**Hand-over after the visit: right-angle worm gearmotor**

The customer is an automation-parts brand that sells online to builders of small conveyors and turntables. It wants 10,000 a year of a 30:1 worm gearmotor with an 86 mm brushless motor, 48 V and 220 W.

**Work**
- 100 rpm and 13 N m: without pause at 25 °C, 60 % of the time at 40 °C. Dry, dusty halls.
- 20 N m from rest. A jam puts 40 N m on the output.
- 1,440 N side load at the end of the output bore.
- Under 1° of free play.
- An idle load should stay put with the power off. Nobody's safety rests on this.

**It must fit**
- The common 040 frame: output axis 50 mm above the feet, motor axis 40 mm from it, crossed at 90°. M6 fixings on 70 × 60 mm under the feet and on top, and on 60 × 90 mm at the end away from the motor.
- Both sides: 60 h8 spigot, 78 mm over the two, four M6 on a 75 mm circle.
- Output bore 18 H8, 6 mm keyway.
- Motor joint: 69.6 mm hole square, 73 mm pilot, 14 mm shaft 35 mm long with a 5 mm key.
- Their driver: three phases, 15 A limit, three Hall signals at 5 V.

**Limits**
- 240 mm long over the cable entries, 100 mm wide, 150 mm above the feet, loose leads apart. 5 kg.

**Returns**
- Oil in the carton and crossed wires cause most of them. Units ship filled, one to a parcel, any way up. A user must be able to change the motor without draining the oil.

**Money and shop**
- They will pay €130, so it must cost us under €95.
- We cast and machine metal. We have no thread grinder, and our hobbing machine cannot feed radially.

**Design reasoning**

**What the loads come to**

At 100 rpm and 30:1 the motor turns at 3,000 rpm, where 220 W is 0.70 N m. I take the worm gear as 70 % efficient when running, so the output gets 0.7 × 30 × 0.7 = 14.7 N m against the 13 asked.

Starting is harder. With a friction angle near 7° at rest, a lead angle of 5.7° passes tan 5.7° / tan 12.7° = 0.44. So 20 N m from rest needs 20 / (30 × 0.44) = 1.5 N m from the motor. I size it for 1.9 N m at the driver's 15 A limit, which gives 25 N m.

The jam sets the strength. At the wheel's 30 mm pitch radius, 40 N m is 1.33 kN, and that force is also the thrust along the worm, either way.

**Worm above the wheel**

The frame fixes the distance between the axes, not which one is on top. With the worm below, its axis is 10 mm above the feet and an 86 mm motor hangs 33 mm under them. So the worm goes on top, at 90 mm, and the wheel carries oil up to it.

**A tooth that holds still**

I choose module 2: a 30-tooth wheel of 60 mm pitch diameter and a single-start worm of 20 mm. Module 2.25 would make the wheel 67.5 mm and leave a 12.5 mm worm. Its lead angle would be 10°, above the friction angle, and an idle load would run back. Two starts on 60 teeth keep the ratio and the lead, but halve the tooth thickness.

The worm is 16MnCr5, carburised. Without a thread grinder its flanks are polished after hardening, and only the journals and bore are ground. The wheel's teeth are phosphor bronze. If one tooth takes the whole jam, it sees 1,333 N / (3.0 × 13 mm) = 34 MPa in shear.

A worm wheel is normally finished by plunging a hob into it, which our machine cannot do. We hob the gaps narrow and straight through, then mill the flanks to the worm's envelope. It is slower, but needs no new machine.

A wheel and hub in solid bronze would be simple but dear. Instead the bronze is cast round a notched collar on a C45 hub, so only the rim needs it.

**Bearings and the way out for thrust**

The hub runs in two 6006 bearings, 43 mm between centres. The side load acts 17.5 mm outside the nearer one, which takes 1,440 × 60.5 / 43 = 2.0 kN. With the jam on top this is about 2.8 kN, against a catalogue static rating of about 8 kN.

The worm runs in a 6005 at the motor end and a 6203 at the far end. Thrust toward the motor goes through the 6005 into the adapter's nose and six M6 screws, 222 N each. Thrust the other way goes into a circlip, whose 1.25 mm deep groove sees 1,333 / (π × 41.25 × 1.25) = 8 MPa. Shims set the float and centre the wheel on the worm.

**A case that is light and sheds heat**

The gears turn 30 % of 220 W, or 66 W, into heat. Case, cover and adapter are A380 aluminium, with ribs on the case. Iron would add about 1.5 kg to these three and take the unit to about 6 kg.

At 10,000 a year, dies pay, and they give ribs and pockets without milling. The shapes follow: draft of 1° to 3° on most walls, pockets where bosses would be thick, 0.5 mm of stock on machined faces, and four slides for the case. Its top, base and locating holes are cut first, and all bores are taken from them.

**Keeping the oil in**

A breather would leak in a carton that lies on its side, so the plug is solid. Air warming from 20 to 90 °C rises by 363/293, about 0.24 bar, and the swelling oil brings it near 0.3 bar with a 65 mL fill. DIN 3760 allows about 0.2 bar at 3,000 rpm, so the input seal must still change to a pressure-rated one.

The input seal sits in the adapter, so the motor comes off with the oil still in. Its lip runs at π × 0.025 × 50 = 3.9 m/s. In oil at 90 °C that heats it past the 100 °C or so that NBR bears for long, so it is FKM. The slow output seals are NBR. A 5 mm notch under the adapter's bell drains any leak before it reaches the motor.

**Joining the motor in 240 mm**

The motor's keyed stub plugs into the hollow end of the worm. A coupling would set the two shaft ends in line: the motor face would move from 73 to 105 mm from the output axis, and the length from 212.5 to 244.5 mm. The price is four bearings on two joined shafts. The stub therefore has 0.04 mm of play, and pilots line the housings up.

**The motor**

Twelve wound teeth face eight magnets across a 0.5 mm gap. The wound core is 38 mm long. At 0.7 N m the shear at its 22.5 mm bore radius is 0.7 / (2π × 0.0225² × 0.038) = 5.8 kPa, and 16 kPa at 1.9 N m, which is modest for neodymium magnets.

A tube round the stack would cost iron or width, so the painted stack is the motor's skin between two die-cast shields. Sheets of 0.5 mm come from a progressive die: 76 slotted ones, and four plain rings at each end that seat the shields.

Each magnet pulls outward with 0.0107 × 0.0205 × 314² = 22 N on nearly 500 mm² of glue, so it needs no sleeve.

One wire winds all twelve teeth and is hitched round a pin between each pair. A ring-shaped board joins the pins into phases and carries three Hall latches 30° apart, 120 electrical degrees. This saves joining the coils by hand.

**Cables that cannot be crossed**

A 17 mm gland on the motor's side would make it 103 mm wide, one on top would leave no height for its cable, and one underneath only 30 mm. Both glands therefore face rearward. The cores rise straight from the board into two sheathed cables. The three-way phase plug and five-way sensor plug differ in size and are keyed.

**Assembly and service**

The wheel goes in through the side. The worm enters from the motor end, 4.4 mm high, and is lowered into mesh. Its bearings, the cover, the adapter and the seals follow, then the oil.

In the motor, the magnets would pull the rotor onto the bore. A guided press holds the stub until both shields carry the rotor, and the shields' 0.7 mm lead-ins are wider than the air gap. To change a motor, the user reaches four M5 screws along its hollowed corners.

**Check against the brief**

- 100 rpm, 13 N m: 14.7 N m on paper. Efficiency and motor torque are to be tested.
- 20 N m from rest: 25 N m on paper, to be tested with cold oil.
- Duty at 25 and 40 °C: to be tested. I expect about 70 % at 40 °C, not continuous running.
- 40 N m jam and 1,440 N side load: 34 MPa of shear in a tooth, 8 MPa on the circlip groove and 25,200 N mm / 2,307 mm³ = 11 MPa of bending in the hub are low. Bending at the tooth root is still to be worked out. The pressure on the tooth flanks and the case are to be tested. The motor itself can reach 39.9 N m, so the driver's limit must not be raised.
- Free play: 0.23 mm in the teeth and up to 0.1 mm of worm float make 0.6°, before bearing clearance. To be measured.
- Holding an idle load: holds on paper, by only 1.3° of friction angle, and may creep under vibration. To be tested; there is no brake.
- Frame, output and motor joint: met as drawn, with axes at 50 and 90 mm, 78 mm over the 60 mm spigots, an 18 mm bore, a 73 mm pilot and a 14 × 35 mm stub.
- Driver and crossed wires: three phases and three 5 V Hall signals are there. Whether the driver has sockets for the keyed plugs must be asked; without them, wires can still be crossed.
- Dust: the shaft seals have dust lips and the motor bearings are sealed. The motor's joints have no gaskets and need a dust test.
- Size: met, at 212.5 long, 86 wide and 133 mm high.
- Mass: estimated at 4.4 kg, to be weighed.
- Shipping filled: to be tested in all positions.
- Motor change without draining: met.
- €95: not costed. Die castings, the cast-on rim, the board that joins the coils and the missing motor tube serve it; flank milling works against it.

Two more weak spots: the drain notch works only with the feet down, and an unbolted unit tips toward its motor. The adapter needs notches for other positions, and the manual a warning to support the motor until the feet are bolted.

design.py (build123d, millimetres) builds the pieces and their assembly, and ends with product, the parts list, where each made piece names the folder of its shop programs. Its other words: bodies: what moves as one, the first standing still; joins: how the copies of a body hold; joints: a tree, each at 0 in the pose drawn; flexible: thin and springy; couples: gears, screws, belts and cables; cables: drawn only; order: each copy with the way it comes from, and how far; show: about six seconds of the product at work; stands: false if it is held, hung or bolted down; mounted: what a wall, door or bench holds; in_place: wound, tied or threaded where it sits; carries: the load of its use; yearly: how many are made in a year; spec: the ratings, loads, sizes and flows of such a product; drives: what moves each axis; tools: tool points with their payload. Part 1 of 3:

FILE: design.py
"""Right-angle worm gearmotor: NMRV 040 reducer, 30:1, on an 86 mm brushless motor of 48 V and 220 W."""

from functools import cache, partial
from math import atan, cos, degrees, hypot, pi, radians, sin, sqrt, tan

from build123d import *


# ---------------------------------------------------------------- axes
# x runs along the worm toward the motor, y along the output. Round pieces have their axis along their own z.
OUTPUT_HEIGHT = 50
CENTRES = 40
WORM_HEIGHT = OUTPUT_HEIGHT + CENTRES
KEYWAY_ANGLE = -50
WORM_AXIS = Location(Plane.YZ.shift_origin((0, 0, WORM_HEIGHT)))
NEAR_SIDE = Location(Plane.XZ.shift_origin((0, 0, OUTPUT_HEIGHT)))
FAR_SIDE = NEAR_SIDE * Rot(0, 180, 0)
FLIP, TURN_OVER = Rot(0, 180, 0), Rot(180, 0, 0)

# ---------------------------------------------------------------- casting and machining
DRAFT = 1.5
DEEP_DRAFT = 1
POCKET_DRAFT = 3
STOCK = 0.5  # on machined faces
LEAD_STOCK = 0.5  # on the diameter of cored holes
EDGE = 1
LEAD_IN = 0.5
O_RING_LEAD, O_RING_LEAD_ANGLE = 1, 30
MOUTH = 0.3
DRILL_POINT = 140
PITCH = {4: 0.7, 5: 0.8, 6: 1, 8: 1, 12: 1.5}
CLEARANCE_HOLE = {4: 4.5, 5: 5.5, 6: 6.6}

# ---------------------------------------------------------------- standard parts: bore, outside, width
BEARINGS = {"6006": (30, 55, 13), "6005": (25, 47, 12), "6203": (17, 40, 12), "6201": (12, 32, 10)}
OUTPUT_BEARING, INPUT_BEARING, END_BEARING, TAIL_BEARING = BEARINGS.values()
BALL_PLAY = 0.03
OUTPUT_SEAL = (30, 40, 7)  # DIN 3760
INPUT_SEAL = (25, 35, 7)  # DIN 3760
CAP_D, CAP_T = 40, 4
SEAL_PRESS = 0.2  # DIN 3760: on the rubber-coated outside of seals and cap
SHIM_T = 0.5  # DIN 988
CIRCLIP_T, CIRCLIP_GROOVE_D, CIRCLIP_GROOVE_W = 1.75, 42.5, 1.85  # DIN 472, 40 mm
COVER_O_RING, ADAPTER_O_RING = (63, 2), (44, 1.5)
JOURNAL_OVER = 0.01  # k5 and k6

# ---------------------------------------------------------------- case
CASE_L, CASE_W, CASE_H = 100, 71, 121.5
END_X, SIDE_Y = CASE_L / 2, CASE_W / 2
PAD_L, PAD_W, PAD_H, PAD_RISE = 25, 14, 25.5, 1.5
PAD_Y = SIDE_Y - PAD_W
POST_X, RAIL_Y, RAIL_Z = END_X - PAD_RISE, SIDE_Y - PAD_RISE, CASE_H - PAD_RISE
FOOT_T, TOP_T = 6.5, 6
WINDOW_X, WINDOW_TOP = END_X - FOOT_T, CASE_H - TOP_T
WEB_Y, WEB_TOP = 24.5, 76
FIXING_D, FIXING_X, FIXING_Y, FIXING_Z = 6.5, 35, 30, (15, 105)  # NMRV 040: 70 x 60 on base and top, 90 x 60 on the ends
SLOT_W = 7
FOOT_SEAT_D, FOOT_SEAT_H = 13, 7  # behind each slot, for an M6 washer ISO 7089 and a hexagon head
CORNER_POCKET_Y, CORNER_POCKET_RIM, CORNER_POCKET_DEPTH = (23.5, 32.5), 3.5, 3.2
FIXING_BOSS_R = 5.8
TOP_POCKET_X, TOP_POCKET_DEPTH = 45.3, 2.5
GROOVE_Y, GROOVE_DEPTH = (23, 30.5), 1.8
BROW_X = 46.3  # the end walls above the worm stand back from the posts
ROOF = [(11, 105.2), (22.8, WINDOW_TOP - 0.3)]  # underside of the web from barrel to top rail
TROUGH_X, TROUGH_Y, TROUGH_FLOOR = (-43, 34), 22, (8, 109)
END_WALL_X, END_WALL_FOOT, END_WALL_CHAMFER, RECESS_TOP = 40.5, 7.5, 2, (69, 62)
UNDERSIDE_X, UNDERSIDE_TOP, DRUM_WAIST_R = 37.5, 37.2, 36.8
CRESCENT, CRESCENT_X = [(20.8, 63.2, 1.2), (20.8, 72, 1.2), (16.9, 72, 1.2), (11, 67.9, 8), (4, 65.8, 8)], 33.2  # half of the pocket under the end barrel
DRUM_R = 38.5
END_BARREL_R, END_BARREL_X = 23.7, -28
TUNNEL_R, TUNNEL_WAIST_X = (21.7, 23.5), -8
INPUT_BARREL_R, INPUT_BARREL_X = 27.5, 28
RIB_T, RIB_TIP_Y = 2, 26
RIB_BLEND, WALL_BLEND, DRUM_BLEND, BOSS_BLEND = 0.8, 1.2, 2.5, 6
SIDE_RIBS = [(-23, 24, 100), (-45, -20, 92), (18, 33, 92)]  # from x, to x, height
TOP_RIBS = [(-7, 14, 0), (24, 36, 0), (-45, -22, 9), (-45, -22, -9)]  # from x, to x, y
TOP_RIB_Z = 119
GUSSET_X, GUSSET_W, GUSSET_Y, GUSSET_Z = -4, 5, (13, 18), (103.2, 112.2)
FIN_PITCH, FIN_X, FIN_FOOT, FIN_TOP = 7.5, 45.5, 9.5, (38, 57)
DRAIN_Z, DRAIN_X, DRAIN_BOSS_D, DRAIN_CORE_D, DRAIN_CORE_DEPTH = 32.5, 45, 13, 9, 6
SWELL_AT, SWELL_D, SWELL_END_Y = (-38.9, 29), 16.5, 8  # a boss across the end wall, beside the drain
SWELL_CORE_X, SWELL_CORE_D, SWELL_CORE_END_Y = -40.4, 3.3, 12.5
PEEP_AT, PEEP_SIZE = (33.3, 13), (7.5, 4.8)  # windows in the webs
WEB_RING_AT, WEB_RING_D = (-38.3, 22.5), 8.5
NAMEPLATE_X, NAMEPLATE_AT, NAMEPLATE_SIZE, NAMEPLATE_T = 41.2, (0, 52.5), (21, 23), 0.3
NAMEPLATE_RIM, WALL_POCKET_DEPTH = 2.5, 3.2
WEB_POCKET_X, WEB_POCKET_Z, WEB_POCKET_DEPTH, END_POCKET = (32.8, 36.6, 42.4), (64.5, 72.5), 4.5, ((-8, 8), (57.2, 60.6))
END_HOLE_R, END_HOLE_ANGLES, END_BOSS_D, END_THREAD = 26.5, (90, 210, 330), 9, 5
END_THREAD_DEPTH, END_LEAD_DEPTH = 10, 13.5
ADAPTER_SCREW_R, ADAPTER_SCREWS, ADAPTER_BOSS_D, ADAPTER_BOSS_X = 29, 6, 11, 34.5
ADAPTER_THREAD_DEPTH, ADAPTER_LEAD_DEPTH = 10.5, 13
PLUG_X, PLUG_SEAT_Z, PLUG_BOSS_D, PLUG_THREAD = 19, 115.5, 15, 8
PLUG_PAD_X, PLUG_PAD_Z = 25, 106.8  # gives the oil plug a full diameter of thread
TUNNEL_BORE_R, TUNNEL_MOUTH_R, TUNNEL_BOSS_Y = 17.2, 19.8, 13
INPUT_BEARING_X, END_BEARING_X = 32, -31  # inner faces
BEARING_GAP = 0.5  # the outer rings stand off the floors of their seats: adapter and circlip alone locate the worm
INPUT_FLOOR_X, END_FLOOR_X = INPUT_BEARING_X - BEARING_GAP, END_BEARING_X + BEARING_GAP
CIRCLIP_X = END_BEARING_X - END_BEARING[2] - SHIM_T - CIRCLIP_T  # the wall of its groove that takes the thrust

# ---------------------------------------------------------------- side faces, measured from the middle of the case
SEAT_Z, DISC_Z, FLANGE_Z, SPIGOT_Z = 26.5, 32, 36.5, 39
FLANGE_R, COVER_RELIEF_R = 44.5, 45.2
LOBES, SCALLOP_R, SCALLOP_FOOT = 8, 22, 38.3
SPIGOT_D, FLANGE_HOLE_R, FLANGE_THREAD = 60, 37.5, 6  # NMRV 040 side face: spigot 60 h8, four M6 on a 75 circle
COVER_SCREW_R, COVER_SCREW_SEAT, COUNTERBORE_D = 38, 30.2, 10.6
COVER_BOSS_D, COVER_BOSS_END, COVER_THREAD_DEPTH = 12, 11.5, 10
LOBE_POCKET_R, LOBE_POCKET_RIM, LOBE_W, LOBE_POCKET_DEPTH = 32, 2.6, 13.4, 6
RING_POCKET_R, RING_RIB_W, RING_BOSS_D, RING_POCKET_DEPTH = (23, 27.2), 3.6, 5.2, 6.5
FAR_LOBE_CORE_D, FAR_THREAD_DEPTH, FAR_LEAD_DEPTH = 6.5, 10, 17.8
FAR_STEP_DEPTH, FAR_TIP_R, FAR_TIP_D, FAR_TIP_DEPTH = 14, 36.8, 4, 19  # beside the end walls the lobes' cores step inward
FAR_POCKET_R, FAR_LOBE_W, FAR_POCKET_DEPTH, FAR_POCKET_DRAFT = (30.9, 35.6), 8, 17, 2.3
FAR_TIE_W, FAR_TIE_Y = 18, 33.5  # three lobes are tied to the frame
CHAMBER_D, OUTPUT_BEARING_Z = 67, 15
BEARING_FLOOR_Z = OUTPUT_BEARING_Z + OUTPUT_BEARING[2] + SHIM_T
BEARING_RELIEF_D, BEARING_RELIEF_Z, SEAL_STOP_D = 47, 29.5, 36
SEAL_Z = SPIGOT_Z - LEAD_IN - OUTPUT_SEAL[2]
SPIGOT_PLAY = 0.04
COVER_GROOVE_Z, COVER_GROOVE_W, COVER_GROOVE_D = 22, 2.65, 63.9

# ---------------------------------------------------------------- adapter, along the worm axis
MOTOR_W, MOTOR_X = 86, 73
MOTOR_HOLES, MOTOR_THREAD, PILOT_D, PILOT_H = 69.6, 5, 73, 2  # NEMA 34
PLATE_X, PLATE_CORNER = 62.5, 6.5
BELL_X, BELL_R, BELL_EDGE = 52, (34, 36), 2.5
LUG_D = 16.5
PLATE_SLOT_W, PLATE_SLOT_R, PLATE_SLOT_DEPTH = 7.4, (45.5, 50), 4.5
BELL_FLOOR_X, BELL_BORE_R, HEAD_ROOM_D, PILOT_DEPTH = 57, 31, 11.2, 2.5
PLATE_WALL, PLATE_RIB_W, PLATE_POCKET_DEPTH = 2.5, 12, 7.5
ADAPTER_NOSE_X = INPUT_BEARING_X + INPUT_BEARING[2]
NOSE_BORE_D, NOSE_DEPTH, INPUT_SEAL_STOP_D = 41, 3, 30
WEEP_W = 5  # a notch underneath drains the bell before oil can reach the motor
INPUT_SEAL_X = BELL_FLOOR_X - INPUT_SEAL[2]
ADAPTER_GROOVE_X, ADAPTER_GROOVE_W, ADAPTER_GROOVE_D = 47, 2, 44.7

# ---------------------------------------------------------------- motor, measured from its mounting face
MOTOR_L, MOTOR_FLANGE_T, MOTOR_CORNER = 72.5, 8, 5
STACK_START, STACK_END = 14.5, 56.5
HOLLOW_R, SHOULDER_R = 6, 3
FACE_STRIP_W, FACE_STRIP_DEPTH = 33, 0.3
SEAM, SEAM_ANGLE = 0.5, 40  # the rear shield's edge is broken toward the stack
TIE_AT, TIE_THREAD, TIE_POCKET_W, TIE_POCKET_DEPTH = (38.5, 23), 4, 8.6, 3.5
TIE_L, TIE_THREAD_DEPTH = 60, 8.5
SHOULDER_CORE_AT, SHOULDER_CORE_D, SHOULDER_CORE_DEPTH = (37.8, -23.3), 4.4, 13
SHEET_T, END_RINGS = 0.5, 4  # the stack is gauged under the bonding press and made up to 42 +-0.25 by a sheet more or less
REGISTER_D, REGISTER_H, REGISTER_PLAY, REGISTER_LEAD = 80, 1.8, 0.1, 0.7  # the lead-in is wider than the air gap
CORE_START, CORE_END = STACK_START + END_RINGS * SHEET_T, STACK_END - END_RINGS * SHEET_T
LAMINATIONS = round((CORE_END - CORE_START) / SHEET_T)
SHIELD_BORE_R, SHIELD_WALL = 38, 3
FRONT_BEARING_Z, FRONT_BOSS_R, FRONT_RELIEF_D, SHAFT_HOLE_D = 1, 23, 33, 18
TAIL_BEARING_Z, TAIL_BOSS_R = 58.5, 18.5
WAVE_GAP, WAVE_FREE, WAVE_STRIP = 1.1, 2.2, 0.35  # flat, the washer stops the rotor while its core is still 1.25 off the boss
TAIL_FLOOR_Z = TAIL_BEARING_Z + TAIL_BEARING[2] + WAVE_GAP
SLOTS, POLES = 12, 8
STATOR_BORE_R, TOOTH_TIP, SLOT_BOTTOM, TOOTH_W, SLOT_OPENING = 22.5, 24, 32.5, 6, 2.5
LINER_PLAY, LINER_T, LINER_L, LINER_DRAFT = 0.15, 0.95, 18.5, 0.5
INSULATOR_R, INSULATOR_T, FENCE_H, FENCE_T, FENCE_W = 37.3, 1, 5, 1.2, 9
POST_R, POST_ANGLES, POST_D, POST_H, POST_PILOT = 34.4, (60, 180, 300), 4.8, 6.3, 1.7
PEG_ANGLES, PEG_D, PEG_H, PEG_PLAY = (120, 270), 2.2, 10.5, 0.2  # they pilot and clock the board before it meets the pins
PIN_R, PIN_D, PIN_L, PIN_FOOT, PIN_PRESS, PIN_BOSS_D, PIN_BOSS_H = 35, 1, 8.5, 0.6, 0.1, 3.2, 3.4  # a terminal behind each slot
WIRE_D, COIL_BUILD, NEEDLE_LANE, HITCH_H = 0.39, 3.3, 1.4, 0.8  # 94 turns a tooth, of 0.355 wire under its enamel
BOARD_R, BOARD_BORE_R, BOARD_T, BOARD_HOLE_D, PIN_HOLE_D = 37.3, 19.2, 1.6, 2.4, 1.3
BOARD_BACK = CORE_END + POST_H + BOARD_T
HALL_R, HALL_ANGLES = 21.5, (7.5, 37.5, 67.5)  # 120 electrical degrees apart, timed for a delta
AIR_GAP, MAGNET_T, MAGNET_SPAN, MAGNET_CROWN_R, MAGNET_GLUE, ROTOR_START, ROTOR_L = 0.5, 3, 36, 12, 0.05, 15.5, 41
ROTOR_R = STATOR_BORE_R - AIR_GAP
CORE_R = ROTOR_R - MAGNET_T - MAGNET_GLUE
CORE_BORE_D, CORE_PRESS, SHAFT_COLLAR_D, SHAFT_TAIL_D = 20, 0.02, 22, 16
KNURL_Z = (20, 40)  # on the core's seat
STUB_D, STUB_L, STUB_PLAY = 14, 35, 0.04
MOTOR_KEY, MOTOR_KEY_Z, MOTOR_KEYSEAT_DEPTH = (5, 5, 25), -19.5, 3  # DIN 6885 A
GLAND_R, GLAND_THREAD, GLAND_THREAD_L, GLAND_AF, GLAND_H, GLAND_PAD_SPAN = 28, 12, 6.5, 14, 17, 36  # EN 62444, M12 x 1.5
LEAD_INSULATION, FAN_OUT, DROP_X, HARNESS_X = 0.5, 20, 100, 55
# each cable: its gland's angle, diameter over the sheath, radius of its bends, diameter of a core, radius of the ring of pads, and the cores' colours
PHASE_CABLE = (-25, 7, 25, 2.4, 2.1, {"U": "yellow", "V": "green", "W": "blue"})
SENSOR_CABLE = (25, 4.8, 16, 1.3, 1.8, {"+5V": "red", "HA": "orange", "GND": "black", "HC": "grey", "HB": "white"})
CABLES = (PHASE_CABLE, SENSOR_CABLE)
PHASE_PLUG, SENSOR_PLUG = (3, 5.7, 21.5, 7), (5, 3, 14, 4.4)  # Mega-Fit and Micro-Fit: ways, pitch, length, height

# ---------------------------------------------------------------- worm and wheel
MODULE, TEETH, PRESSURE_ANGLE = 2, 30, 20  # one right-handed start
LEAD = pi * MODULE
WHEEL_PITCH_R = MODULE * TEETH / 2
WORM_PITCH_R = CENTRES - WHEEL_PITCH_R
LEAD_ANGLE = degrees(atan(MODULE / 2 / WORM_PITCH_R))
WORM_TIP_R, WORM_ROOT_R, WORM_ROOT_W, WORM_THREAD_L = WORM_PITCH_R + MODULE, WORM_PITCH_R - 1.2 * MODULE, 1.5, 32
WORM_NECK_R, WORM_NECK_X, WORM_COLLAR_R, WORM_SHOULDER_R, WORM_COLLAR_W, WORM_END_X = 7.4, 24, 14, 10.5, 3, 70
WORM_BORE_X, WORM_RELIEF_D, WORM_RELIEF_W, WORM_KEYWAY_W, WORM_KEYWAY = 35.5, 19, 4.15, 5.05, 9.3  # DIN 6885: 5 D10 wide, 16.3 over the bore
WHEEL_R, WHEEL_W, WHEEL_CHAMFER, WHEEL_DISH, WHEEL_BACKLASH = 32.5, 18, 2.5, 2, 0.12
THROAT_R, WRAP_W, WRAP_DEPTH = WORM_PITCH_R - MODULE, 13, 1.2 * MODULE
HOB_ANGLE, HOB_STOCK, TOOTH_FILLET = 14.5, 0.4, 0.6  # the hob leaves this stock on each flank
HUB_L, HUB_BORE_D, HUB_KEY_W, HUB_KEYWAY = 2 * SPIGOT_Z, 18, 6, 11.8  # NMRV 040: 18 H8, DIN 6885 keyway 20.8 over the bore
HUB_SHOULDER_D, HUB_COLLAR_D, HUB_COLLAR_W = 36, 44, 8
HUB_NOTCHES, HUB_NOTCH_D, HUB_NOTCH_DEPTH = 6, 12, 3  # across the collar: the bronze runs into them
WORM_ANGLE = -90 - TEETH * ((90 - KEYWAY_ANGLE) % (360 / TEETH) - 180 / TEETH)  # its thread stands in a gap of the wheel
OIL_PLUG_AF, OIL_PLUG_HEAD, OIL_PLUG_L, OIL_PLUG_ANGLE, OIL_WASHER = 13, 3.5, 9, 23, (8.2, 12, 1)

# ---------------------------------------------------------------- ratings
MOTOR_VOLTS, MOTOR_WATTS, MOTOR_RPM, MOTOR_TORQUE, MOTOR_PEAK, EFFICIENCY = 48, 220, 3000, 0.7, 1.9, 0.7
RADIAL_LOAD = 1440


# ================================================================ modelling helpers
def polar(r, angle):
    return r * cos(radians(angle)), r * sin(radians(angle))


def lean(height, angle=DRAFT):
    """How far a drafted wall leans over that height."""
    return height * tan(radians(angle))


def outline(*corners):
    """A closed outline through corners (x, y), or (x, y, radius) where they are rounded."""
    with BuildSketch() as sketch:
        with BuildLine():
            Polyline([corner[:2] for corner in corners], close=True)
        make_face()
        for corner in corners:
            if len(corner) > 2:
                fillet(sketch.vertices().sort_by_distance(corner[:2])[0], corner[2])
    return sketch.sketch


def pad_outline(x, y, radius=EDGE):
    """A rounded rectangle between two x and two y."""
    return outline((x[0], y[0], radius), (x[1], y[0], radius), (x[1], y[1], radius), (x[0], y[1], radius))


def turned(*corners):
    """The solid of a half section (radius, z) about z."""
    with BuildPart() as part:
        revolve(Plane.XZ * outline(*corners), Axis.Z)
    return part.part


def drafted(sketch, height, angle=DRAFT, edge=0):
    """A boss, rib or pocket: the sketch raised along z with draft, its far edge rounded."""
    with BuildPart() as part:
        extrude(sketch, height, dir=(0, 0, 1))
        draft(part.faces().filter_by(lambda face: abs(face.normal_at().Z) < 0.5), Plane.XY, angle)
        if edge:
            fillet(part.faces().group_by(Axis.Z)[-1].edges(), edge)
    return part.part


def boss(d, height, angle=DRAFT, edge=EDGE):
    """A round boss or core pin, d across at its rounded tip."""
    return turned((0, 0), (d / 2 + lean(height, angle), 0), (d / 2, height, edge), (0, height))


def tapped_hole(d, depth, through=False):
    """A tapped hole from z = 0 downward, with its countersunk mouth and the drill's point."""
    core, drilled = (d - PITCH[d]) / 2, depth + 1.5 * PITCH[d]
    foot = [(0, -depth)] if through else [(core, -depth), (core, -drilled), (0, -drilled - core / tan(radians(DRILL_POINT / 2)))]
    return turned((0, 0), (d / 2 + MOUTH, 0), (d / 2, -MOUTH), (d / 2, -depth), *foot)


def cored_lead(d, depth):
    """The tapered hole that is cast for a tap drill to follow, from z = 0 downward."""
    return FLIP * boss(d - PITCH[d] - LEAD_STOCK - 2 * lean(depth), depth, edge=0.3)


def mirrored(shape, *planes):
    """The shape with its mirror images."""
    shapes = [shape]
    for plane in planes:
        shapes += [one.mirror(plane) for one in shapes]
    return shapes


def on_circle(r, angles):
    return [polar(r, angle) for angle in angles]


def evenly(count, start=0):
    return [start + k * 360 / count for k in range(count)]


def quartered(x, y):
    """A point and its three turns about z."""
    return [(x, y), (-y, x), (-x, -y), (y, -x)]


COVER_SCREWS_AT = on_circle(COVER_SCREW_R, evenly(4))
FLANGE_HOLES_AT = on_circle(FLANGE_HOLE_R, evenly(4, 45))
ADAPTER_SCREWS_AT = on_circle(ADAPTER_SCREW_R, evenly(ADAPTER_SCREWS))
END_HOLES_AT = on_circle(END_HOLE_R, END_HOLE_ANGLES)
MOTOR_HOLES_AT = quartered(MOTOR_HOLES / 2, MOTOR_HOLES / 2)
TIES_AT = quartered(*TIE_AT)
SHEET_HOLES_AT = TIES_AT + [(x, -y) for x, y in TIES_AT]  # a sheet fits either way up
SHOULDER_CORES_AT = quartered(*SHOULDER_CORE_AT)
POSTS_AT, PEGS_AT = on_circle(POST_R, POST_ANGLES), on_circle(POST_R, PEG_ANGLES)
PINS_AT = on_circle(PIN_R, evenly(SLOTS, 180 / SLOTS))
GLANDS_AT = on_circle(GLAND_R, [cable[0] for cable in CABLES])


# ================================================================ the lobed side face, on the cover and on the case
def lobed_outline(grow=0.0):
    with BuildSketch() as sketch:
        Circle(FLANGE_R + grow)
        with PolarLocations(SCALLOP_FOOT + SCALLOP_R, LOBES, 180 / LOBES):
            Circle(SCALLOP_R - grow, mode=Mode.SUBTRACT)
    return sketch.sketch


def between_ribs(inner, outer, rib_w):
    """The eighth of a ring that lies between two ribs, centred on +x."""
    half = 180 / LOBES
    with BuildSketch() as sector:
        Circle(outer)
        Circle(inner, mode=Mode.SUBTRACT)
        add(Pos(rib_w / 2 / sin(radians(half)), 0) * outline((0, 0), polar(FLANGE_R, -half), polar(FLANGE_R, half)), mode=Mode.INTERSECT)
    return sector.sketch


def lobe_pocket():
    with BuildSketch() as pocket:
        add(between_ribs(LOBE_POCKET_R, FLANGE_R, LOBE_W))
        with Locations((SCALLOP_FOOT + SCALLOP_R, 0)):
            Circle(SCALLOP_R + LOBE_POCKET_RIM, mode=Mode.SUBTRACT)
        fillet(pocket.vertices(), EDGE)
    return drafted(pocket.sketch, LOBE_POCKET_DEPTH + STOCK, POCKET_DRAFT, EDGE / 2)


def sector_pocket(radii, rib_w, depth, angle, corner):
    with BuildSketch() as pocket:
        add(between_ribs(*radii, rib_w))
        fillet(pocket.vertices(), corner)
    return drafted(pocket.sketch, depth + STOCK, angle, corner / 2)


def flange_pockets(outer):
    """Two rings of eight pockets: the outer ones between the lobes, the inner ones in the spigot."""
    inner = sector_pocket(RING_POCKET_R, RING_RIB_W, RING_POCKET_DEPTH, POCKET_DRAFT, 0.8 * EDGE)
    with BuildPart() as pockets:
        with PolarLocations(0, LOBES, 180 / LOBES):
            add([Pos(Z=FLANGE_Z + STOCK) * TURN_OVER * outer, Pos(Z=SPIGOT_Z + STOCK) * TURN_OVER * inner])
        with PolarLocations(sum(RING_POCKET_R) / 2, LOBES):
            add(Pos(Z=FLANGE_Z - LOBE_POCKET_DEPTH) * boss(RING_BOSS_D - 2 * STOCK, 2 * LOBE_POCKET_DEPTH), mode=Mode.SUBTRACT)
    return pockets.part


def spigot_blank():
    return turned((0, FLANGE_Z), (SPIGOT_D / 2 + 1.2 * STOCK, FLANGE_Z), (SPIGOT_D / 2 + 0.8 * STOCK, SPIGOT_Z + STOCK), (0, SPIGOT_Z + STOCK))


def seal_core():
    """The cast lead for an output seal's seat, drawn from outside."""
    r, stop = OUTPUT_SEAL[1] / 2 - STOCK, SEAL_STOP_D / 2 - STOCK
    return turned((0, BEARING_RELIEF_Z), (stop - lean(3), BEARING_RELIEF_Z), (stop, SEAL_Z + STOCK), (r - lean(8), SEAL_Z + STOCK, EDGE / 2),
                  (r, SPIGOT_Z + 2 * STOCK), (0, SPIGOT_Z + 2 * STOCK))


def bearing_core_corners():
    """The cast lead for an output bearing's seat, drawn from inside."""
    r = OUTPUT_BEARING[1] / 2 - STOCK
    return [(r, OUTPUT_BEARING_Z - STOCK), (r - lean(OUTPUT_BEARING[2], DEEP_DRAFT), BEARING_FLOOR_Z - STOCK, EDGE),
            (BEARING_RELIEF_D / 2 + STOCK, BEARING_FLOOR_Z - STOCK), (BEARING_RELIEF_D / 2 - STOCK, BEARING_RELIEF_Z, EDGE), (0, BEARING_RELIEF_Z)]


def side_face_cut():
    """What is machined from a side face: bearing seat, seal seat, spigot and flange."""
    bearing, seal, spigot, top = OUTPUT_BEARING[1] / 2, OUTPUT_SEAL[1] / 2, SPIGOT_D / 2, SPIGOT_Z + 2 * STOCK
    return turned((0, OUTPUT_BEARING_Z), (bearing + LEAD_IN, OUTPUT_BEARING_Z), (bearing, OUTPUT_BEARING_Z + LEAD_IN), (bearing, BEARING_FLOOR_Z),
                  (SEAL_STOP_D / 2, BEARING_FLOOR_Z), (SEAL_STOP_D / 2, SEAL_Z),
                  (seal, SEAL_Z), (seal, SPIGOT_Z - LEAD_IN), (seal + LEAD_IN, SPIGOT_Z), (spigot - LEAD_IN, SPIGOT_Z), (spigot, SPIGOT_Z - LEAD_IN),
                  (spigot, FLANGE_Z), (COVER_RELIEF_R, FLANGE_Z), (COVER_RELIEF_R, top), (0, top))


# ================================================================ case
SIDES, ENDS, CORNERS = (Plane.XZ,), (Plane.YZ,), (Plane.XZ, Plane.YZ)
CAP_END = Plane.YZ.offset(-END_X)


def side_recess():
    """The hollow inside the frame on the +y side: down to the web, and above it to the worm barrel, under a sloping roof."""
    outside = SIDE_Y + EDGE
    section = outline((outside, FOOT_T), (WEB_Y, FOOT_T + 0.3, EDGE), (WEB_Y, WEB_TOP), (ROOF[0][0], WEB_TOP + EDGE), ROOF[0], (*ROOF[1], 3), (outside, WINDOW_TOP))
    with BuildPart() as recess:
        extrude(Plane.YZ * section, END_X, both=True)
        add(Plane.XZ.offset(-outside) * drafted(pad_outline((-WINDOW_X, WINDOW_X), (0, CASE_H)), outside), mode=Mode.INTERSECT)
        walls = recess.faces().sort_by(Axis.X)
        fillet([edge for wall in (walls[0], walls[-1]) for edge in wall.edges() if edge.center().Y < SIDE_Y and not WEB_TOP < edge.center().Z < ROOF[0][1]], 0.8 * EDGE)
    return recess.part


def end_recess(top):
    """The hollow between the posts at the capped end."""
    return Plane.YZ.offset(-POST_X) * drafted(pad_outline((-PAD_Y, PAD_Y), (-PAD_H, top), 2), POST_X - END_WALL_X, edge=EDGE)


@cache
def underside():
    """The hollow between the webs, under the wheel drum, and the way under both end walls"""
    wall = END_WALL_X - END_WALL_CHAMFER
    with BuildPart() as hollow:
        with BuildSketch(Plane.XZ):
            add(outline((-END_X, 0), (END_X, 0), (END_X, END_WALL_FOOT + END_X - wall), (wall, END_WALL_FOOT), (UNDERSIDE_X, END_WALL_FOOT), (UNDERSIDE_X - 0.7, UNDERSIDE_TOP, EDGE),
                        (0.7 - UNDERSIDE_X, UNDERSIDE_TOP, EDGE), (-UNDERSIDE_X, END_WALL_FOOT), (-wall, END_WALL_FOOT), (-END_X, END_WALL_FOOT + END_X - wall)))
        extrude(amount=PAD_Y, both=True)
        add(Pos(Z=PAD_RISE) * drafted(pad_outline((-END_WALL_X - EDGE, END_WALL_X + EDGE), (0.3 - PAD_Y, PAD_Y - 0.3)), UNDERSIDE_TOP), mode=Mode.INTERSECT)
    return hollow.part


def trough():
    """The hollow in the top, down to the worm barrel."""
    lip = (TROUGH_Y - 0.3, RAIL_Z - EDGE)
    with BuildPart() as hollow:
        extrude(Plane.YZ * outline((-TROUGH_Y, CASE_H), (-lip[0], lip[1]), (-TROUGH_FLOOR[0], TROUGH_FLOOR[1]), TROUGH_FLOOR, lip, (TROUGH_Y, CASE_H)), END_X, both=True)
        add(Pos(Z=RAIL_Z) * Rot(180, 0, 0) * drafted(pad_outline(TROUGH_X, (-RAIL_Y, RAIL_Y)), RAIL_Z - WORM_HEIGHT, POCKET_DRAFT), mode=Mode.INTERSECT)
    return hollow.part


def corner_pocket(fixing, far, depth):
    """A pocket in a pad, from the boss round the fixing hole at `fixing` out to `far`."""
    (inner, outer), way = CORNER_POCKET_Y, 1 if far > fixing else -1
    tail, clear = fixing + way * FIXING_BOSS_R / 2, fixing + way * FIXING_BOSS_R
    return drafted(outline((inner, tail, 0.7), (inner + 1.8, tail, 0.7), (FIXING_Y - 2.5, clear, 3), (outer, clear, 0.7), (outer, far, 0.7), (inner, far, 0.7)), depth, POCKET_DRAFT)


def foot_slot(depth, grow=0.0):
    """An open fixing slot, with its round end at the origin and its mouth toward +y."""
    r, mouth = SLOT_W / 2 + grow, SIDE_Y + EDGE - FIXING_Y
    with BuildPart() as slot:
        with BuildSketch():
            Circle(r)
            add(outline((-r, 0), (r, 0), (r + lean(mouth, POCKET_DRAFT), mouth), (-r - lean(mouth, POCKET_DRAFT), mouth)))
        extrude(amount=depth)
    return slot.part


FEET = (Location(Plane((-END_X, FIXING_Y, FIXING_Z[0]), (0, 0, -1), (1, 0, 0))), Pos(FIXING_X, FIXING_Y))


def foot_slots(grow=0.0):
    slot = Pos(Z=-STOCK) * foot_slot(FOOT_T + EDGE + STOCK, grow)
    return [one for foot in FEET for one in mirrored(foot * slot, *CORNERS)]


def foot_seats():
    """Each slot is faced from behind, out to the side and a little into the web."""
    with BuildPart() as seat:
        with BuildSketch(Plane.XY.offset(FOOT_T)):
            SlotCenterPoint((0, FOOT_SEAT_D / 2), (0, 0), FOOT_SEAT_D)
        extrude(amount=FOOT_SEAT_H)
    return [one for foot in FEET for one in mirrored(foot * seat.part, *CORNERS)]


def peep_holes():
    """The small windows through the webs, over the feet."""
    (x, z), (w, h) = PEEP_AT, PEEP_SIZE
    window = pad_outline((x - w / 2, x + w / 2), (z - h / 2, z + h / 2), 0.8)
    return mirrored(Plane.XZ.offset(-WEB_Y - EDGE / 2) * drafted(window, WEB_Y - PAD_Y + 2 * EDGE, POCKET_DRAFT), *CORNERS)


def rib(start, end, height, slope=20):
    """A cooling rib along x, standing on z = 0, with a round crest and sloping ends."""
    foot, back = RIB_T / 2 + lean(height), lean(height + EDGE, slope)
    with BuildPart() as part:
        extrude(Plane.YZ.offset(start) * outline((-foot, 0), (foot, 0), (RIB_T / 2, height, 0.8), (-RIB_T / 2, height, 0.8)), end - start, dir=(1, 0, 0))
        extrude(Plane.XZ * outline((start, 0), (end, 0), (end - back, height + EDGE), (start + back, height + EDGE)), RIB_T * 2, both=True, mode=Mode.INTERSECT)
    return part.part


def worm_barrel():
    """The barrel round the worm, with its ribs and bosses blended in."""
    end_foot, input_foot = END_BARREL_R + lean(END_BARREL_X + END_X), INPUT_BARREL_R + lean(END_X - INPUT_BARREL_X)
    side, root = Plane.XZ.offset(TUNNEL_BORE_R - 2 * EDGE), TROUGH_FLOOR[1] - EDGE
    cheek = pad_outline((ADAPTER_BOSS_X, BROW_X - EDGE), (WORM_HEIGHT - ADAPTER_BOSS_D / 2 - 0.6, WORM_HEIGHT + ADAPTER_BOSS_D / 2 + 0.6), 3.6)
    features = [*(one for start, end, z in SIDE_RIBS for one in mirrored(side * Pos(0, z) * rib(start, end, RIB_TIP_Y + side.origin.Y), *SIDES)),
                *(Pos(0, y, root) * rib(start, end, TOP_RIB_Z - root) for start, end, y in TOP_RIBS if y),
                *mirrored(Plane.XZ.offset(PAD_Y) * drafted(cheek, RAIL_Y - 0.2 - PAD_Y, edge=3), *SIDES),
                Pos(PLUG_X, 0, root) * boss(PLUG_BOSS_D, PLUG_SEAT_Z + STOCK - root, POCKET_DRAFT, EDGE / 2)]
    with BuildPart() as barrel:
        add(WORM_AXIS * turned((0, -END_X), (END_BARREL_R, -END_X, EDGE / 2), (end_foot, END_BARREL_X, EDGE), (TUNNEL_R[0] + 0.5, END_BARREL_X + 0.6, EDGE), (TUNNEL_R[0], TUNNEL_WAIST_X),
                               (TUNNEL_R[1], INPUT_BARREL_X, 1.5), (input_foot, INPUT_BARREL_X + 1, 2.5), (INPUT_BARREL_R, END_X + STOCK), (0, END_X + STOCK)))
        for feature in features:
            add(feature)
            fillet(barrel.edges(Select.NEW), RIB_BLEND)
        add([Pos(0, y, root) * rib(start, end, TOP_RIB_Z - root) for start, end, y in TOP_RIBS if not y])
    return barrel.part


def wheel_drum():
    """The drum round the wheel. On the cover's side it flows into the top screw's boss, and both into the barrel."""
    grow, slope = lean(SEAT_Z), (TUNNEL_R[1] - TUNNEL_R[0]) / (INPUT_BARREL_X - TUNNEL_WAIST_X)
    big, small, top = DRUM_R + 2 * grow, COVER_BOSS_D / 2 + 2 * grow, Vector(0, COVER_SCREW_R)
    rise = ((big + BOSS_BLEND) ** 2 - (small + BOSS_BLEND) ** 2 + top.Y ** 2) / (2 * top.Y)
    centre = Vector(sqrt((big + BOSS_BLEND) ** 2 - rise ** 2), rise)
    on_drum, on_boss = centre.normalized() * big, top + (centre - top).normalized() * small
    with BuildSketch() as section:
        with BuildLine():
            mirror(RadiusArc(on_drum, on_boss, BOSS_BLEND), Plane.YZ)
            ThreePointArc(on_drum, (0, -big), (-on_drum.X, on_drum.Y))
            ThreePointArc(on_boss, (0, top.Y + small), (-on_boss.X, on_boss.Y))
        make_face()
    with BuildPart() as drum:
        add(NEAR_SIDE * Pos(Z=-SEAT_Z) * drafted(section.sketch, 2 * SEAT_Z + STOCK))
        add(WORM_AXIS * turned((0, -POST_X), (TUNNEL_R[0] + 0.5, -POST_X), (TUNNEL_R[0] - 0.3, TUNNEL_WAIST_X, 100), (TUNNEL_R[0] - 0.3 + slope * (POST_X - TUNNEL_WAIST_X), POST_X), (0, POST_X)))
        fillet(drum.edges(Select.NEW), DRUM_BLEND)
        split(bisect_by=Plane.XZ)
        add(FAR_SIDE * turned((0, 0), (DRUM_R + grow, 0), (DRUM_R, WEB_Y), (0, WEB_Y)))
        add(underside() - NEAR_SIDE * Cylinder(DRUM_WAIST_R, CASE_W, mode=Mode.PRIVATE), mode=Mode.SUBTRACT)
    return drum.part


def case_frame():
    """The frame with a raised pad at each corner, hollowed from all six sides."""
    brow = [pad_outline((-PAD_Y, PAD_Y), (foot, CASE_H + EDGE)) for foot in (WORM_HEIGHT, RECESS_TOP[1] - 2 * EDGE)]
    brows = [Plane.YZ.offset(-POST_X) * drafted(sketch, POST_X - BROW_X, POCKET_DRAFT, EDGE / 2) for sketch in brow]
    groove = pad_outline(GROOVE_Y, (PAD_H + EDGE / 2, CASE_H - PAD_H - EDGE / 2), 1.5)
    with BuildPart() as pad:
        Box(PAD_L, PAD_W, PAD_H + STOCK)
        fillet(pad.edges(), EDGE)
    with BuildPart() as frame:
        with Locations((0, 0, CASE_H / 2)):
            Box(2 * POST_X, 2 * RAIL_Y, CASE_H - 2 * PAD_RISE)
        fillet(frame.edges(), EDGE)
        add([end_recess(RECESS_TOP[0]), end_recess(RECESS_TOP[1]).mirror(Plane.YZ), underside(), trough(), brows[0], brows[1].mirror(Plane.YZ)], mode=Mode.SUBTRACT)
        with Locations((0, 0, (PAD_H - STOCK) / 2), (0, 0, CASE_H - (PAD_H - STOCK) / 2)):
            with GridLocations(CASE_L - PAD_L, CASE_W - PAD_W, 2, 2):
                add(pad.part)
        add(mirrored(side_recess(), *SIDES) + mirrored(Plane.YZ.offset(-POST_X) * drafted(groove, GROOVE_DEPTH, 3 * POCKET_DRAFT, EDGE), *CORNERS), mode=Mode.SUBTRACT)
    return frame.part


def gear_housing():
    """Drum and barrel, with the far side's flange and the bosses for the screws of cover, adapter and capped end."""
    rise, root, low = FLANGE_Z + STOCK - WEB_Y + 2 * EDGE, TROUGH_FLOOR[1] - EDGE, WORM_HEIGHT + END_HOLES_AT[1][1]
    ridge = pad_outline((-WINDOW_X - 2, END_BARREL_X - EDGE), (low - END_BOSS_D / 2, low + END_BOSS_D / 2), 3)
    crest = pad_outline((-WINDOW_X - 2, -WINDOW_X + END_THREAD_DEPTH), (-END_BOSS_D / 2, END_BOSS_D / 2), 3)
    gusset = pad_outline((GUSSET_X - GUSSET_W / 2, GUSSET_X + GUSSET_W / 2), GUSSET_Z, 1.5)
    cover_boss = turned((0, COVER_BOSS_END), (COVER_BOSS_D / 2 + lean(SEAT_Z - COVER_BOSS_END), COVER_BOSS_END, 3), (COVER_BOSS_D / 2, SEAT_Z + STOCK, EDGE / 2), (0, SEAT_Z + STOCK))
    tie = pad_outline((COVER_SCREW_R - EDGE, WINDOW_X + 1.5 * EDGE), (-FAR_TIE_W / 2, FAR_TIE_W / 2))
    neck = pad_outline((-COVER_BOSS_D / 2 - 0.7, COVER_BOSS_D / 2 + 0.7), (-PAD_Y - EDGE, 0.3 - COVER_BOSS_END))
    side = Plane.XZ.offset(TUNNEL_BORE_R - 2 * EDGE)
    with BuildPart() as housing:
        add([wheel_drum(), worm_barrel()])
        add(FAR_SIDE * Pos(Z=WEB_Y - 2 * EDGE) * drafted(lobed_outline(lean(rise, DEEP_DRAFT)), rise, DEEP_DRAFT))
        add(FAR_SIDE * Pos(Z=COVER_BOSS_END) * (drafted(lobed_outline(lean(FLANGE_Z + STOCK - COVER_BOSS_END, DEEP_DRAFT)), WEB_Y - COVER_BOSS_END, DEEP_DRAFT)
                                                & Pos(0, FLANGE_R + WEB_TOP - OUTPUT_HEIGHT - EDGE) * Box(2 * FLANGE_R, 2 * FLANGE_R, CASE_W, mode=Mode.PRIVATE)))
        add([FAR_SIDE * spigot_blank(), *(NEAR_SIDE * Pos(x, y) * cover_boss for x, y in COVER_SCREWS_AT if y < EDGE)])
        for x, y in ADAPTER_SCREWS_AT:
            start = ADAPTER_BOSS_X + EDGE if abs(y) > EDGE else WINDOW_X + EDGE
            add(WORM_AXIS * Pos(x, y) * turned((0, start), (ADAPTER_BOSS_D / 2 + lean(END_X - start), start), (ADAPTER_BOSS_D / 2, END_X + STOCK), (0, END_X + STOCK)))
        add([*(FAR_SIDE * Rot(Z=angle) * Pos(Z=WEB_Y - EDGE) * drafted(tie, FAR_TIE_Y - WEB_Y + EDGE, POCKET_DRAFT) for angle in (0, 180, 270)),
             Pos(Z=OUTPUT_HEIGHT - DRUM_WAIST_R + 2 * EDGE) * FLIP * drafted(neck, COVER_SCREW_R - DRUM_WAIST_R + 2 * EDGE, POCKET_DRAFT),
             *(WORM_AXIS * Pos(x, y, -WINDOW_X - EDGE) * FLIP * boss(END_BOSS_D, END_X - WINDOW_X - EDGE, edge=EDGE / 2) for x, y in END_HOLES_AT),
             *mirrored(side * drafted(ridge, SEAT_Z - 0.2 + side.origin.Y, edge=2.5), *SIDES),
             Pos(Z=root) * drafted(crest, RAIL_Z - 0.2 - root, edge=2.5),
             *mirrored(Plane.XZ.offset(GUSSET_Y[0]) * drafted(gusset, GUSSET_Y[1] - GUSSET_Y[0], POCKET_DRAFT, EDGE), *SIDES)])
    return housing.part


def end_wall_details():
    """Fins, the drain boss, which stays blind in this mounting position, with the swell beside it, the nameplate's seat, and the ring on the web."""
    wall, (w, h) = Plane((EDGE - END_WALL_X, 0, 0), (0, 0, 1), (-1, 0, 0)), NAMEPLATE_SIZE
    fins = [wall * Pos(0, -k * FIN_PITCH) * rib(FIN_FOOT - EDGE, FIN_TOP[0] if k else DRAIN_Z, FIN_X - END_WALL_X + EDGE, 45) for k in range(3)]
    fins += [(wall * Pos(0, k * FIN_PITCH) * rib(FIN_FOOT - EDGE, FIN_TOP[1], FIN_X - END_WALL_X + EDGE, 45)).mirror(Plane.YZ) for k in range(-2, 3)]
    keel = outline(*[(x * (UNDERSIDE_X + 1.5 * EDGE), y * RIB_T) for x, y in quartered(1, 1)])
    fins += [Pos(0, k * FIN_PITCH, UNDERSIDE_TOP + EDGE) * FLIP * drafted(keel, UNDERSIDE_TOP - END_WALL_FOOT, 1.8) for k in (-1, 1)]
    with BuildPart() as swell:
        add(Plane.XZ.offset(-PAD_Y - EDGE) * Pos(*SWELL_AT) * boss(SWELL_D, PAD_Y + EDGE - SWELL_END_Y, edge=1.5))
        split(bisect_by=Plane.YZ.offset(EDGE - END_WALL_X), keep=Keep.BOTTOM)
    seat = Pos(*reversed(NAMEPLATE_AT)) * pad_outline((-h / 2 - EDGE, h / 2 + EDGE), (-w / 2 - EDGE, w / 2 + EDGE), 2.5)
    ring = turned((WEB_RING_D / 2 - 1.8, 0), (WEB_RING_D / 2, 0), (WEB_RING_D / 2 - 0.3, 0.8, 0.4), (WEB_RING_D / 2 - 1.5, 0.8, 0.4))
    return [*fins, swell.part, wall * drafted(seat, NAMEPLATE_X - END_WALL_X + EDGE, POCKET_DRAFT), Plane.XZ.offset(WEB_Y) * Pos(*WEB_RING_AT) * ring,
            wall * Pos(DRAIN_Z, 0, -2 * EDGE) * boss(DRAIN_BOSS_D, DRAIN_X - END_WALL_X + 3 * EDGE, edge=EDGE / 2)]


def wall_blends():
    """Where the barrel's ends and the top boss run into the walls."""
    def blend(r, wall, at, low):
        sunk = WALL_BLEND / 5
        ring = turned((r - sunk, -sunk), (r + 2 * WALL_BLEND, -sunk), (r + sunk, sunk, WALL_BLEND), (r - sunk, 2 * WALL_BLEND))
        return WORM_AXIS * Pos(*at, wall) * FLIP * ring & Pos(Z=low) * Box(CASE_L, CASE_W, WINDOW_TOP + 2 * EDGE - low, align=(Align.CENTER, Align.CENTER, Align.MIN), mode=Mode.PRIVATE)

    brow = CASE_H - PAD_H + 2 * EDGE
    return [blend(END_BARREL_R + 0.1, -BROW_X, (0, 0), brow), blend(END_BOSS_D / 2 + 0.1, -BROW_X, END_HOLES_AT[0], brow), blend(INPUT_BARREL_R + 0.2, WINDOW_X - 0.4, (0, 0), WEB_TOP - EDGE)]


@cache
def case_body():
    """The outside of the case as cast, before it is cored."""
    pockets = (CAP_END * corner_pocket(FIXING_Z[1], CASE_H - CORNER_POCKET_RIM, CORNER_POCKET_DEPTH), CAP_END * corner_pocket(FIXING_Z[0], CORNER_POCKET_RIM, CORNER_POCKET_DEPTH),
               Plane((0, 0, CASE_H + STOCK), (0, 1, 0), (0, 0, -1)) * corner_pocket(FIXING_X, TOP_POCKET_X, TOP_POCKET_DEPTH + STOCK))
    with BuildPart() as case:
        add(case_frame())
        add([gear_housing(), *end_wall_details()])
        add(wall_blends())
        add([*(one for pocket in pockets for one in mirrored(pocket, *CORNERS)), *foot_slots(), *peep_holes(),
             Plane.YZ.offset(-DRAIN_X) * Pos(0, DRAIN_Z) * boss(DRAIN_CORE_D - 0.6, DRAIN_CORE_DEPTH, POCKET_DRAFT)], mode=Mode.SUBTRACT)
    return case.part


def case_cores():
    """Pockets that keep the walls even, and a lead for each tapped hole, by the way they are drawn. The far side repeats the cover's face"""
    (y, z), (w, h) = NAMEPLATE_AT, (side / 2 - NAMEPLATE_RIM for side in NAMEPLATE_SIZE)
    (drum, lobe, post), (low, high) = WEB_POCKET_X, WEB_POCKET_Z
    near_web, far_web = (Plane.XZ.offset(-WEB_Y) * drafted(outline((lobe, low, 1.5), (post, low, 1.5), (post, high, 1.5), (x, high, 1.5)), WEB_POCKET_DEPTH, POCKET_DRAFT, EDGE)
                         for x in (drum, lobe))
    crescent = outline(*CRESCENT, *[(-across, *rest) for across, *rest in reversed(CRESCENT)])
    return {
        "-X": [Plane.YZ.offset(-POST_X) * drafted(crescent, POST_X - CRESCENT_X, DRAFT, EDGE / 2),
               Plane.YZ.offset(-NAMEPLATE_X) * drafted(pad_outline((y - w, y + w), (z - h, z + h - EDGE), 2), WALL_POCKET_DEPTH, POCKET_DRAFT, EDGE),
               *(WORM_AXIS * Pos(x, y, -END_X) * FLIP * cored_lead(END_THREAD, END_LEAD_DEPTH if y < 0 else END_THREAD_DEPTH) for x, y in END_HOLES_AT)],
        "+X": [(Plane.YZ.offset(-END_WALL_X) * drafted(pad_outline(*END_POCKET, 1.5), WEB_POCKET_DEPTH, POCKET_DRAFT, EDGE)).mirror(Plane.YZ),
               *(WORM_AXIS * Pos(x, y, END_X + STOCK) * cored_lead(FLANGE_THREAD, ADAPTER_LEAD_DEPTH) for x, y in ADAPTER_SCREWS_AT)],
        "-Y": [near_web.mirror(Plane.XZ), *(NEAR_SIDE * Pos(x, y, SEAT_Z + STOCK) * cored_lead(FLANGE_THREAD, COVER_THREAD_DEPTH) for x, y in COVER_SCREWS_AT)],
        "+Y": [far_web, FAR_SIDE * flange_pockets(sector_pocket(FAR_POCKET_R, FAR_LOBE_W, FAR_POCKET_DEPTH, FAR_POCKET_DRAFT, 1.5 * EDGE)), FAR_SIDE * seal_core(),
               Plane.XZ.offset(-WEB_Y - EDGE) * Pos(SWELL_CORE_X, SWELL_AT[1]) * boss(SWELL_CORE_D, WEB_Y + EDGE - SWELL_CORE_END_Y),
               *(FAR_SIDE * Pos(x, y, FLANGE_Z + STOCK) * FLIP * boss(FAR_LOBE_CORE_D, FAR_POCKET_DEPTH if abs(y) > EDGE else FAR_STEP_DEPTH, FAR_POCKET_DRAFT) for x, y in COVER_SCREWS_AT),
               *(FAR_SIDE * Pos(x, 0, FLANGE_Z + STOCK) * FLIP * boss(FAR_TIP_D, FAR_TIP_DEPTH) for x in (-FAR_TIP_R, FAR_TIP_R)),
               *(FAR_SIDE * Pos(x, y, FLANGE_Z + STOCK) * cored_lead(FLANGE_THREAD, FAR_LEAD_DEPTH) for x, y in FLANGE_HOLES_AT)],
    }


@cache
def chamber_core():
    """The room for the wheel, drawn toward the cover"""
    r, mouth = CHAMBER_D / 2 - STOCK, -SEAT_Z - STOCK
    return FAR_SIDE * turned((0, mouth), (r, mouth), (r - lean(SEAT_Z + OUTPUT_BEARING_Z, DEEP_DRAFT), OUTPUT_BEARING_Z - STOCK, EDGE), *bearing_core_corners())

@cache
def tunnel_core():
    """The room for the worm, drawn from both ends; a boss in it backs the cover's top screw, and a flat in its roof the oil plug"""
    end, near = END_BEARING[1] / 2 - STOCK, INPUT_BEARING[1] / 2 - STOCK
    with BuildPart() as core:
        add(WORM_AXIS * turned((0, -END_X), (end, -END_X), (end - lean(END_X + END_FLOOR_X, DEEP_DRAFT), END_FLOOR_X - STOCK, EDGE / 2), (TUNNEL_BORE_R + 0.7, END_FLOOR_X - STOCK),
                               (TUNNEL_BORE_R, 0), (TUNNEL_MOUTH_R, INPUT_FLOOR_X + STOCK), (near - lean(END_X - INPUT_FLOOR_X, DEEP_DRAFT), INPUT_FLOOR_X + STOCK, EDGE),
                               (near, END_X + STOCK), (0, END_X + STOCK)))
        add(NEAR_SIDE * Pos(0, COVER_SCREW_R, PAD_Y) * FLIP * boss(COVER_BOSS_D - 2, PAD_Y - TUNNEL_BOSS_Y, 5, 2), mode=Mode.SUBTRACT)
        flat = outline((0, PLUG_PAD_Z), (PLUG_PAD_X, PLUG_PAD_Z + lean(PLUG_PAD_X, DEEP_DRAFT), EDGE), (PLUG_PAD_X + 3, PLUG_SEAT_Z), (0, PLUG_SEAT_Z))
        extrude(Plane.XZ * flat, TUNNEL_BOSS_Y - EDGE, both=True, mode=Mode.SUBTRACT)
    return core.part


def make_case():
    chamber, near, end, groove = CHAMBER_D / 2, INPUT_BEARING[1] / 2, END_BEARING[1] / 2, CIRCLIP_X + CIRCLIP_GROOVE_W
    funnel = lean(O_RING_LEAD, O_RING_LEAD_ANGLE)
    with BuildPart() as fixings:
        with Locations(Plane.YZ.offset(FOOT_T / 2 - END_X)):
            with Locations((-FIXING_Y, FIXING_Z[1]), (FIXING_Y, FIXING_Z[1])):
                Cylinder(FIXING_D / 2, FOOT_T + EDGE)
        with Locations((0, 0, CASE_H - TOP_T / 2)):
            with GridLocations(2 * FIXING_X, 2 * FIXING_Y, 2, 2):
                Cylinder(FIXING_D / 2, TOP_T + EDGE)
        with Locations((PLUG_X, 0, PLUG_SEAT_Z)):
            Cylinder(PLUG_BOSS_D / 2 + EDGE / 2, CASE_H - PLUG_SEAT_Z, align=(Align.CENTER, Align.CENTER, Align.MIN))
            add(tapped_hole(PLUG_THREAD, PLUG_SEAT_Z - PLUG_PAD_Z, through=True))
    with BuildPart() as case:
        add(case_body())
        add([chamber_core(), tunnel_core(), *(core for cores in case_cores().values() for core in cores)], mode=Mode.SUBTRACT)
        with Locations((0, 0, -STOCK), (0, 0, CASE_H + STOCK)):  # base and top: with the reamed holes in the top, the datum of all bores
            Box(CASE_L + EDGE, CASE_W + EDGE, 2 * STOCK, mode=Mode.SUBTRACT)
        add(foot_seats(), mode=Mode.SUBTRACT)
        add([
            # output axis: seat of the cover, wheel chamber, far bearing and seal
            NEAR_SIDE * turned((0, SPIGOT_Z), (COVER_RELIEF_R, SPIGOT_Z), (COVER_RELIEF_R, SEAT_Z), (chamber + funnel, SEAT_Z), (chamber, SEAT_Z - O_RING_LEAD),
                               (chamber, -OUTPUT_BEARING_Z), (0, -OUTPUT_BEARING_Z)),
            FAR_SIDE * side_face_cut(),
            # worm axis: input face, both bearing seats and the circlip's groove
            WORM_AXIS * turned((0, INPUT_FLOOR_X), (near, INPUT_FLOOR_X), (near, END_X - O_RING_LEAD), (near + funnel, END_X), (MOTOR_W / 2, END_X), (MOTOR_W / 2, BELL_X), (0, BELL_X)),
            WORM_AXIS * turned((0, -END_X), (end + LEAD_IN, -END_X), (end, LEAD_IN - END_X), (end, CIRCLIP_X), (CIRCLIP_GROOVE_D / 2, CIRCLIP_X), (CIRCLIP_GROOVE_D / 2, groove),
                               (end, groove), (end, END_FLOOR_X), (0, END_FLOOR_X)),
            # tapped holes, fixing holes and the oil plug's port
            *(NEAR_SIDE * Pos(x, y, SEAT_Z) * tapped_hole(FLANGE_THREAD, COVER_THREAD_DEPTH) for x, y in COVER_SCREWS_AT),
            *(FAR_SIDE * Pos(x, y, FLANGE_Z) * tapped_hole(FLANGE_THREAD, FAR_THREAD_DEPTH) for x, y in FLANGE_HOLES_AT),
            *(WORM_AXIS * Pos(x, y, END_X) * tapped_hole(FLANGE_THREAD, ADAPTER_THREAD_DEPTH) for x, y in ADAPTER_SCREWS_AT),
            *(WORM_AXIS * Pos(x, y, -END_X) * FLIP * tapped_hole(END_THREAD, END_THREAD_DEPTH) for x, y in END_HOLES_AT),
            fixings.part,
        ], mode=Mode.SUBTRACT)
    return case.part


# ================================================================ side cover
@cache
def cover_casting():
    nose, seat = CHAMBER_D / 2 + STOCK, SEAT_Z - STOCK
    with BuildPart() as cover:
        add(turned((0, OUTPUT_BEARING_Z - STOCK), (nose, OUTPUT_BEARING_Z - STOCK), (nose + lean(SEAT_Z - OUTPUT_BEARING_Z), seat, 0.6), (FLANGE_R + STOCK, seat),
                   (FLANGE_R + STOCK - lean(FLANGE_Z - seat), FLANGE_Z + STOCK), (0, FLANGE_Z + STOCK)))
        with PolarLocations(SCALLOP_FOOT + SCALLOP_R, LOBES, 180 / LOBES):
            add(Pos(Z=SPIGOT_Z) * FLIP * boss(2 * SCALLOP_R - 0.4, SPIGOT_Z - DISC_Z, POCKET_DRAFT), mode=Mode.SUBTRACT)
        add(spigot_blank())
        add(flange_pockets(lobe_pocket()), mode=Mode.SUBTRACT)
        add(seal_core(), mode=Mode.SUBTRACT)
        add(turned((0, OUTPUT_BEARING_Z - STOCK), *bearing_core_corners()), mode=Mode.SUBTRACT)
        with Locations(*COVER_SCREWS_AT):
            add(Pos(Z=SPIGOT_Z) * FLIP * boss(COUNTERBORE_D - 3 * STOCK, SPIGOT_Z - COVER_SCREW_SEAT - STOCK, POCKET_DRAFT), mode=Mode.SUBTRACT)
        with Locations(*FLANGE_HOLES_AT):
            add(Pos(Z=FLANGE_Z + STOCK) * cored_lead(FLANGE_THREAD, FLANGE_Z - SEAT_Z - EDGE), mode=Mode.SUBTRACT)
    return cover.part


def make_cover():
    nose, groove = (CHAMBER_D - SPIGOT_PLAY) / 2, COVER_GROOVE_Z - COVER_GROOVE_W / 2
    with BuildPart() as cover:
        add(cover_casting())
        add(side_face_cut(), mode=Mode.SUBTRACT)
        add(turned((0, 0), (COVER_RELIEF_R, 0), (COVER_RELIEF_R, SPIGOT_Z), (FLANGE_R, SPIGOT_Z), (FLANGE_R, SEAT_Z), (nose, SEAT_Z), (nose, groove + COVER_GROOVE_W), (COVER_GROOVE_D / 2, groove + COVER_GROOVE_W),
                   (COVER_GROOVE_D / 2, groove), (nose, groove), (nose, OUTPUT_BEARING_Z + LEAD_IN), (nose - LEAD_IN, OUTPUT_BEARING_Z), (0, OUTPUT_BEARING_Z)), mode=Mode.SUBTRACT)
        with Locations(Plane.XY.offset(FLANGE_Z)):
            with Locations(*COVER_SCREWS_AT):
                CounterBoreHole(CLEARANCE_HOLE[FLANGE_THREAD] / 2, COUNTERBORE_D / 2, FLANGE_Z - COVER_SCREW_SEAT, FLANGE_Z - SEAT_Z)
            with Locations(*FLANGE_HOLES_AT):
                add(tapped_hole(FLANGE_THREAD, FLANGE_Z - SEAT_Z, through=True), mode=Mode.SUBTRACT)
    return cover.part
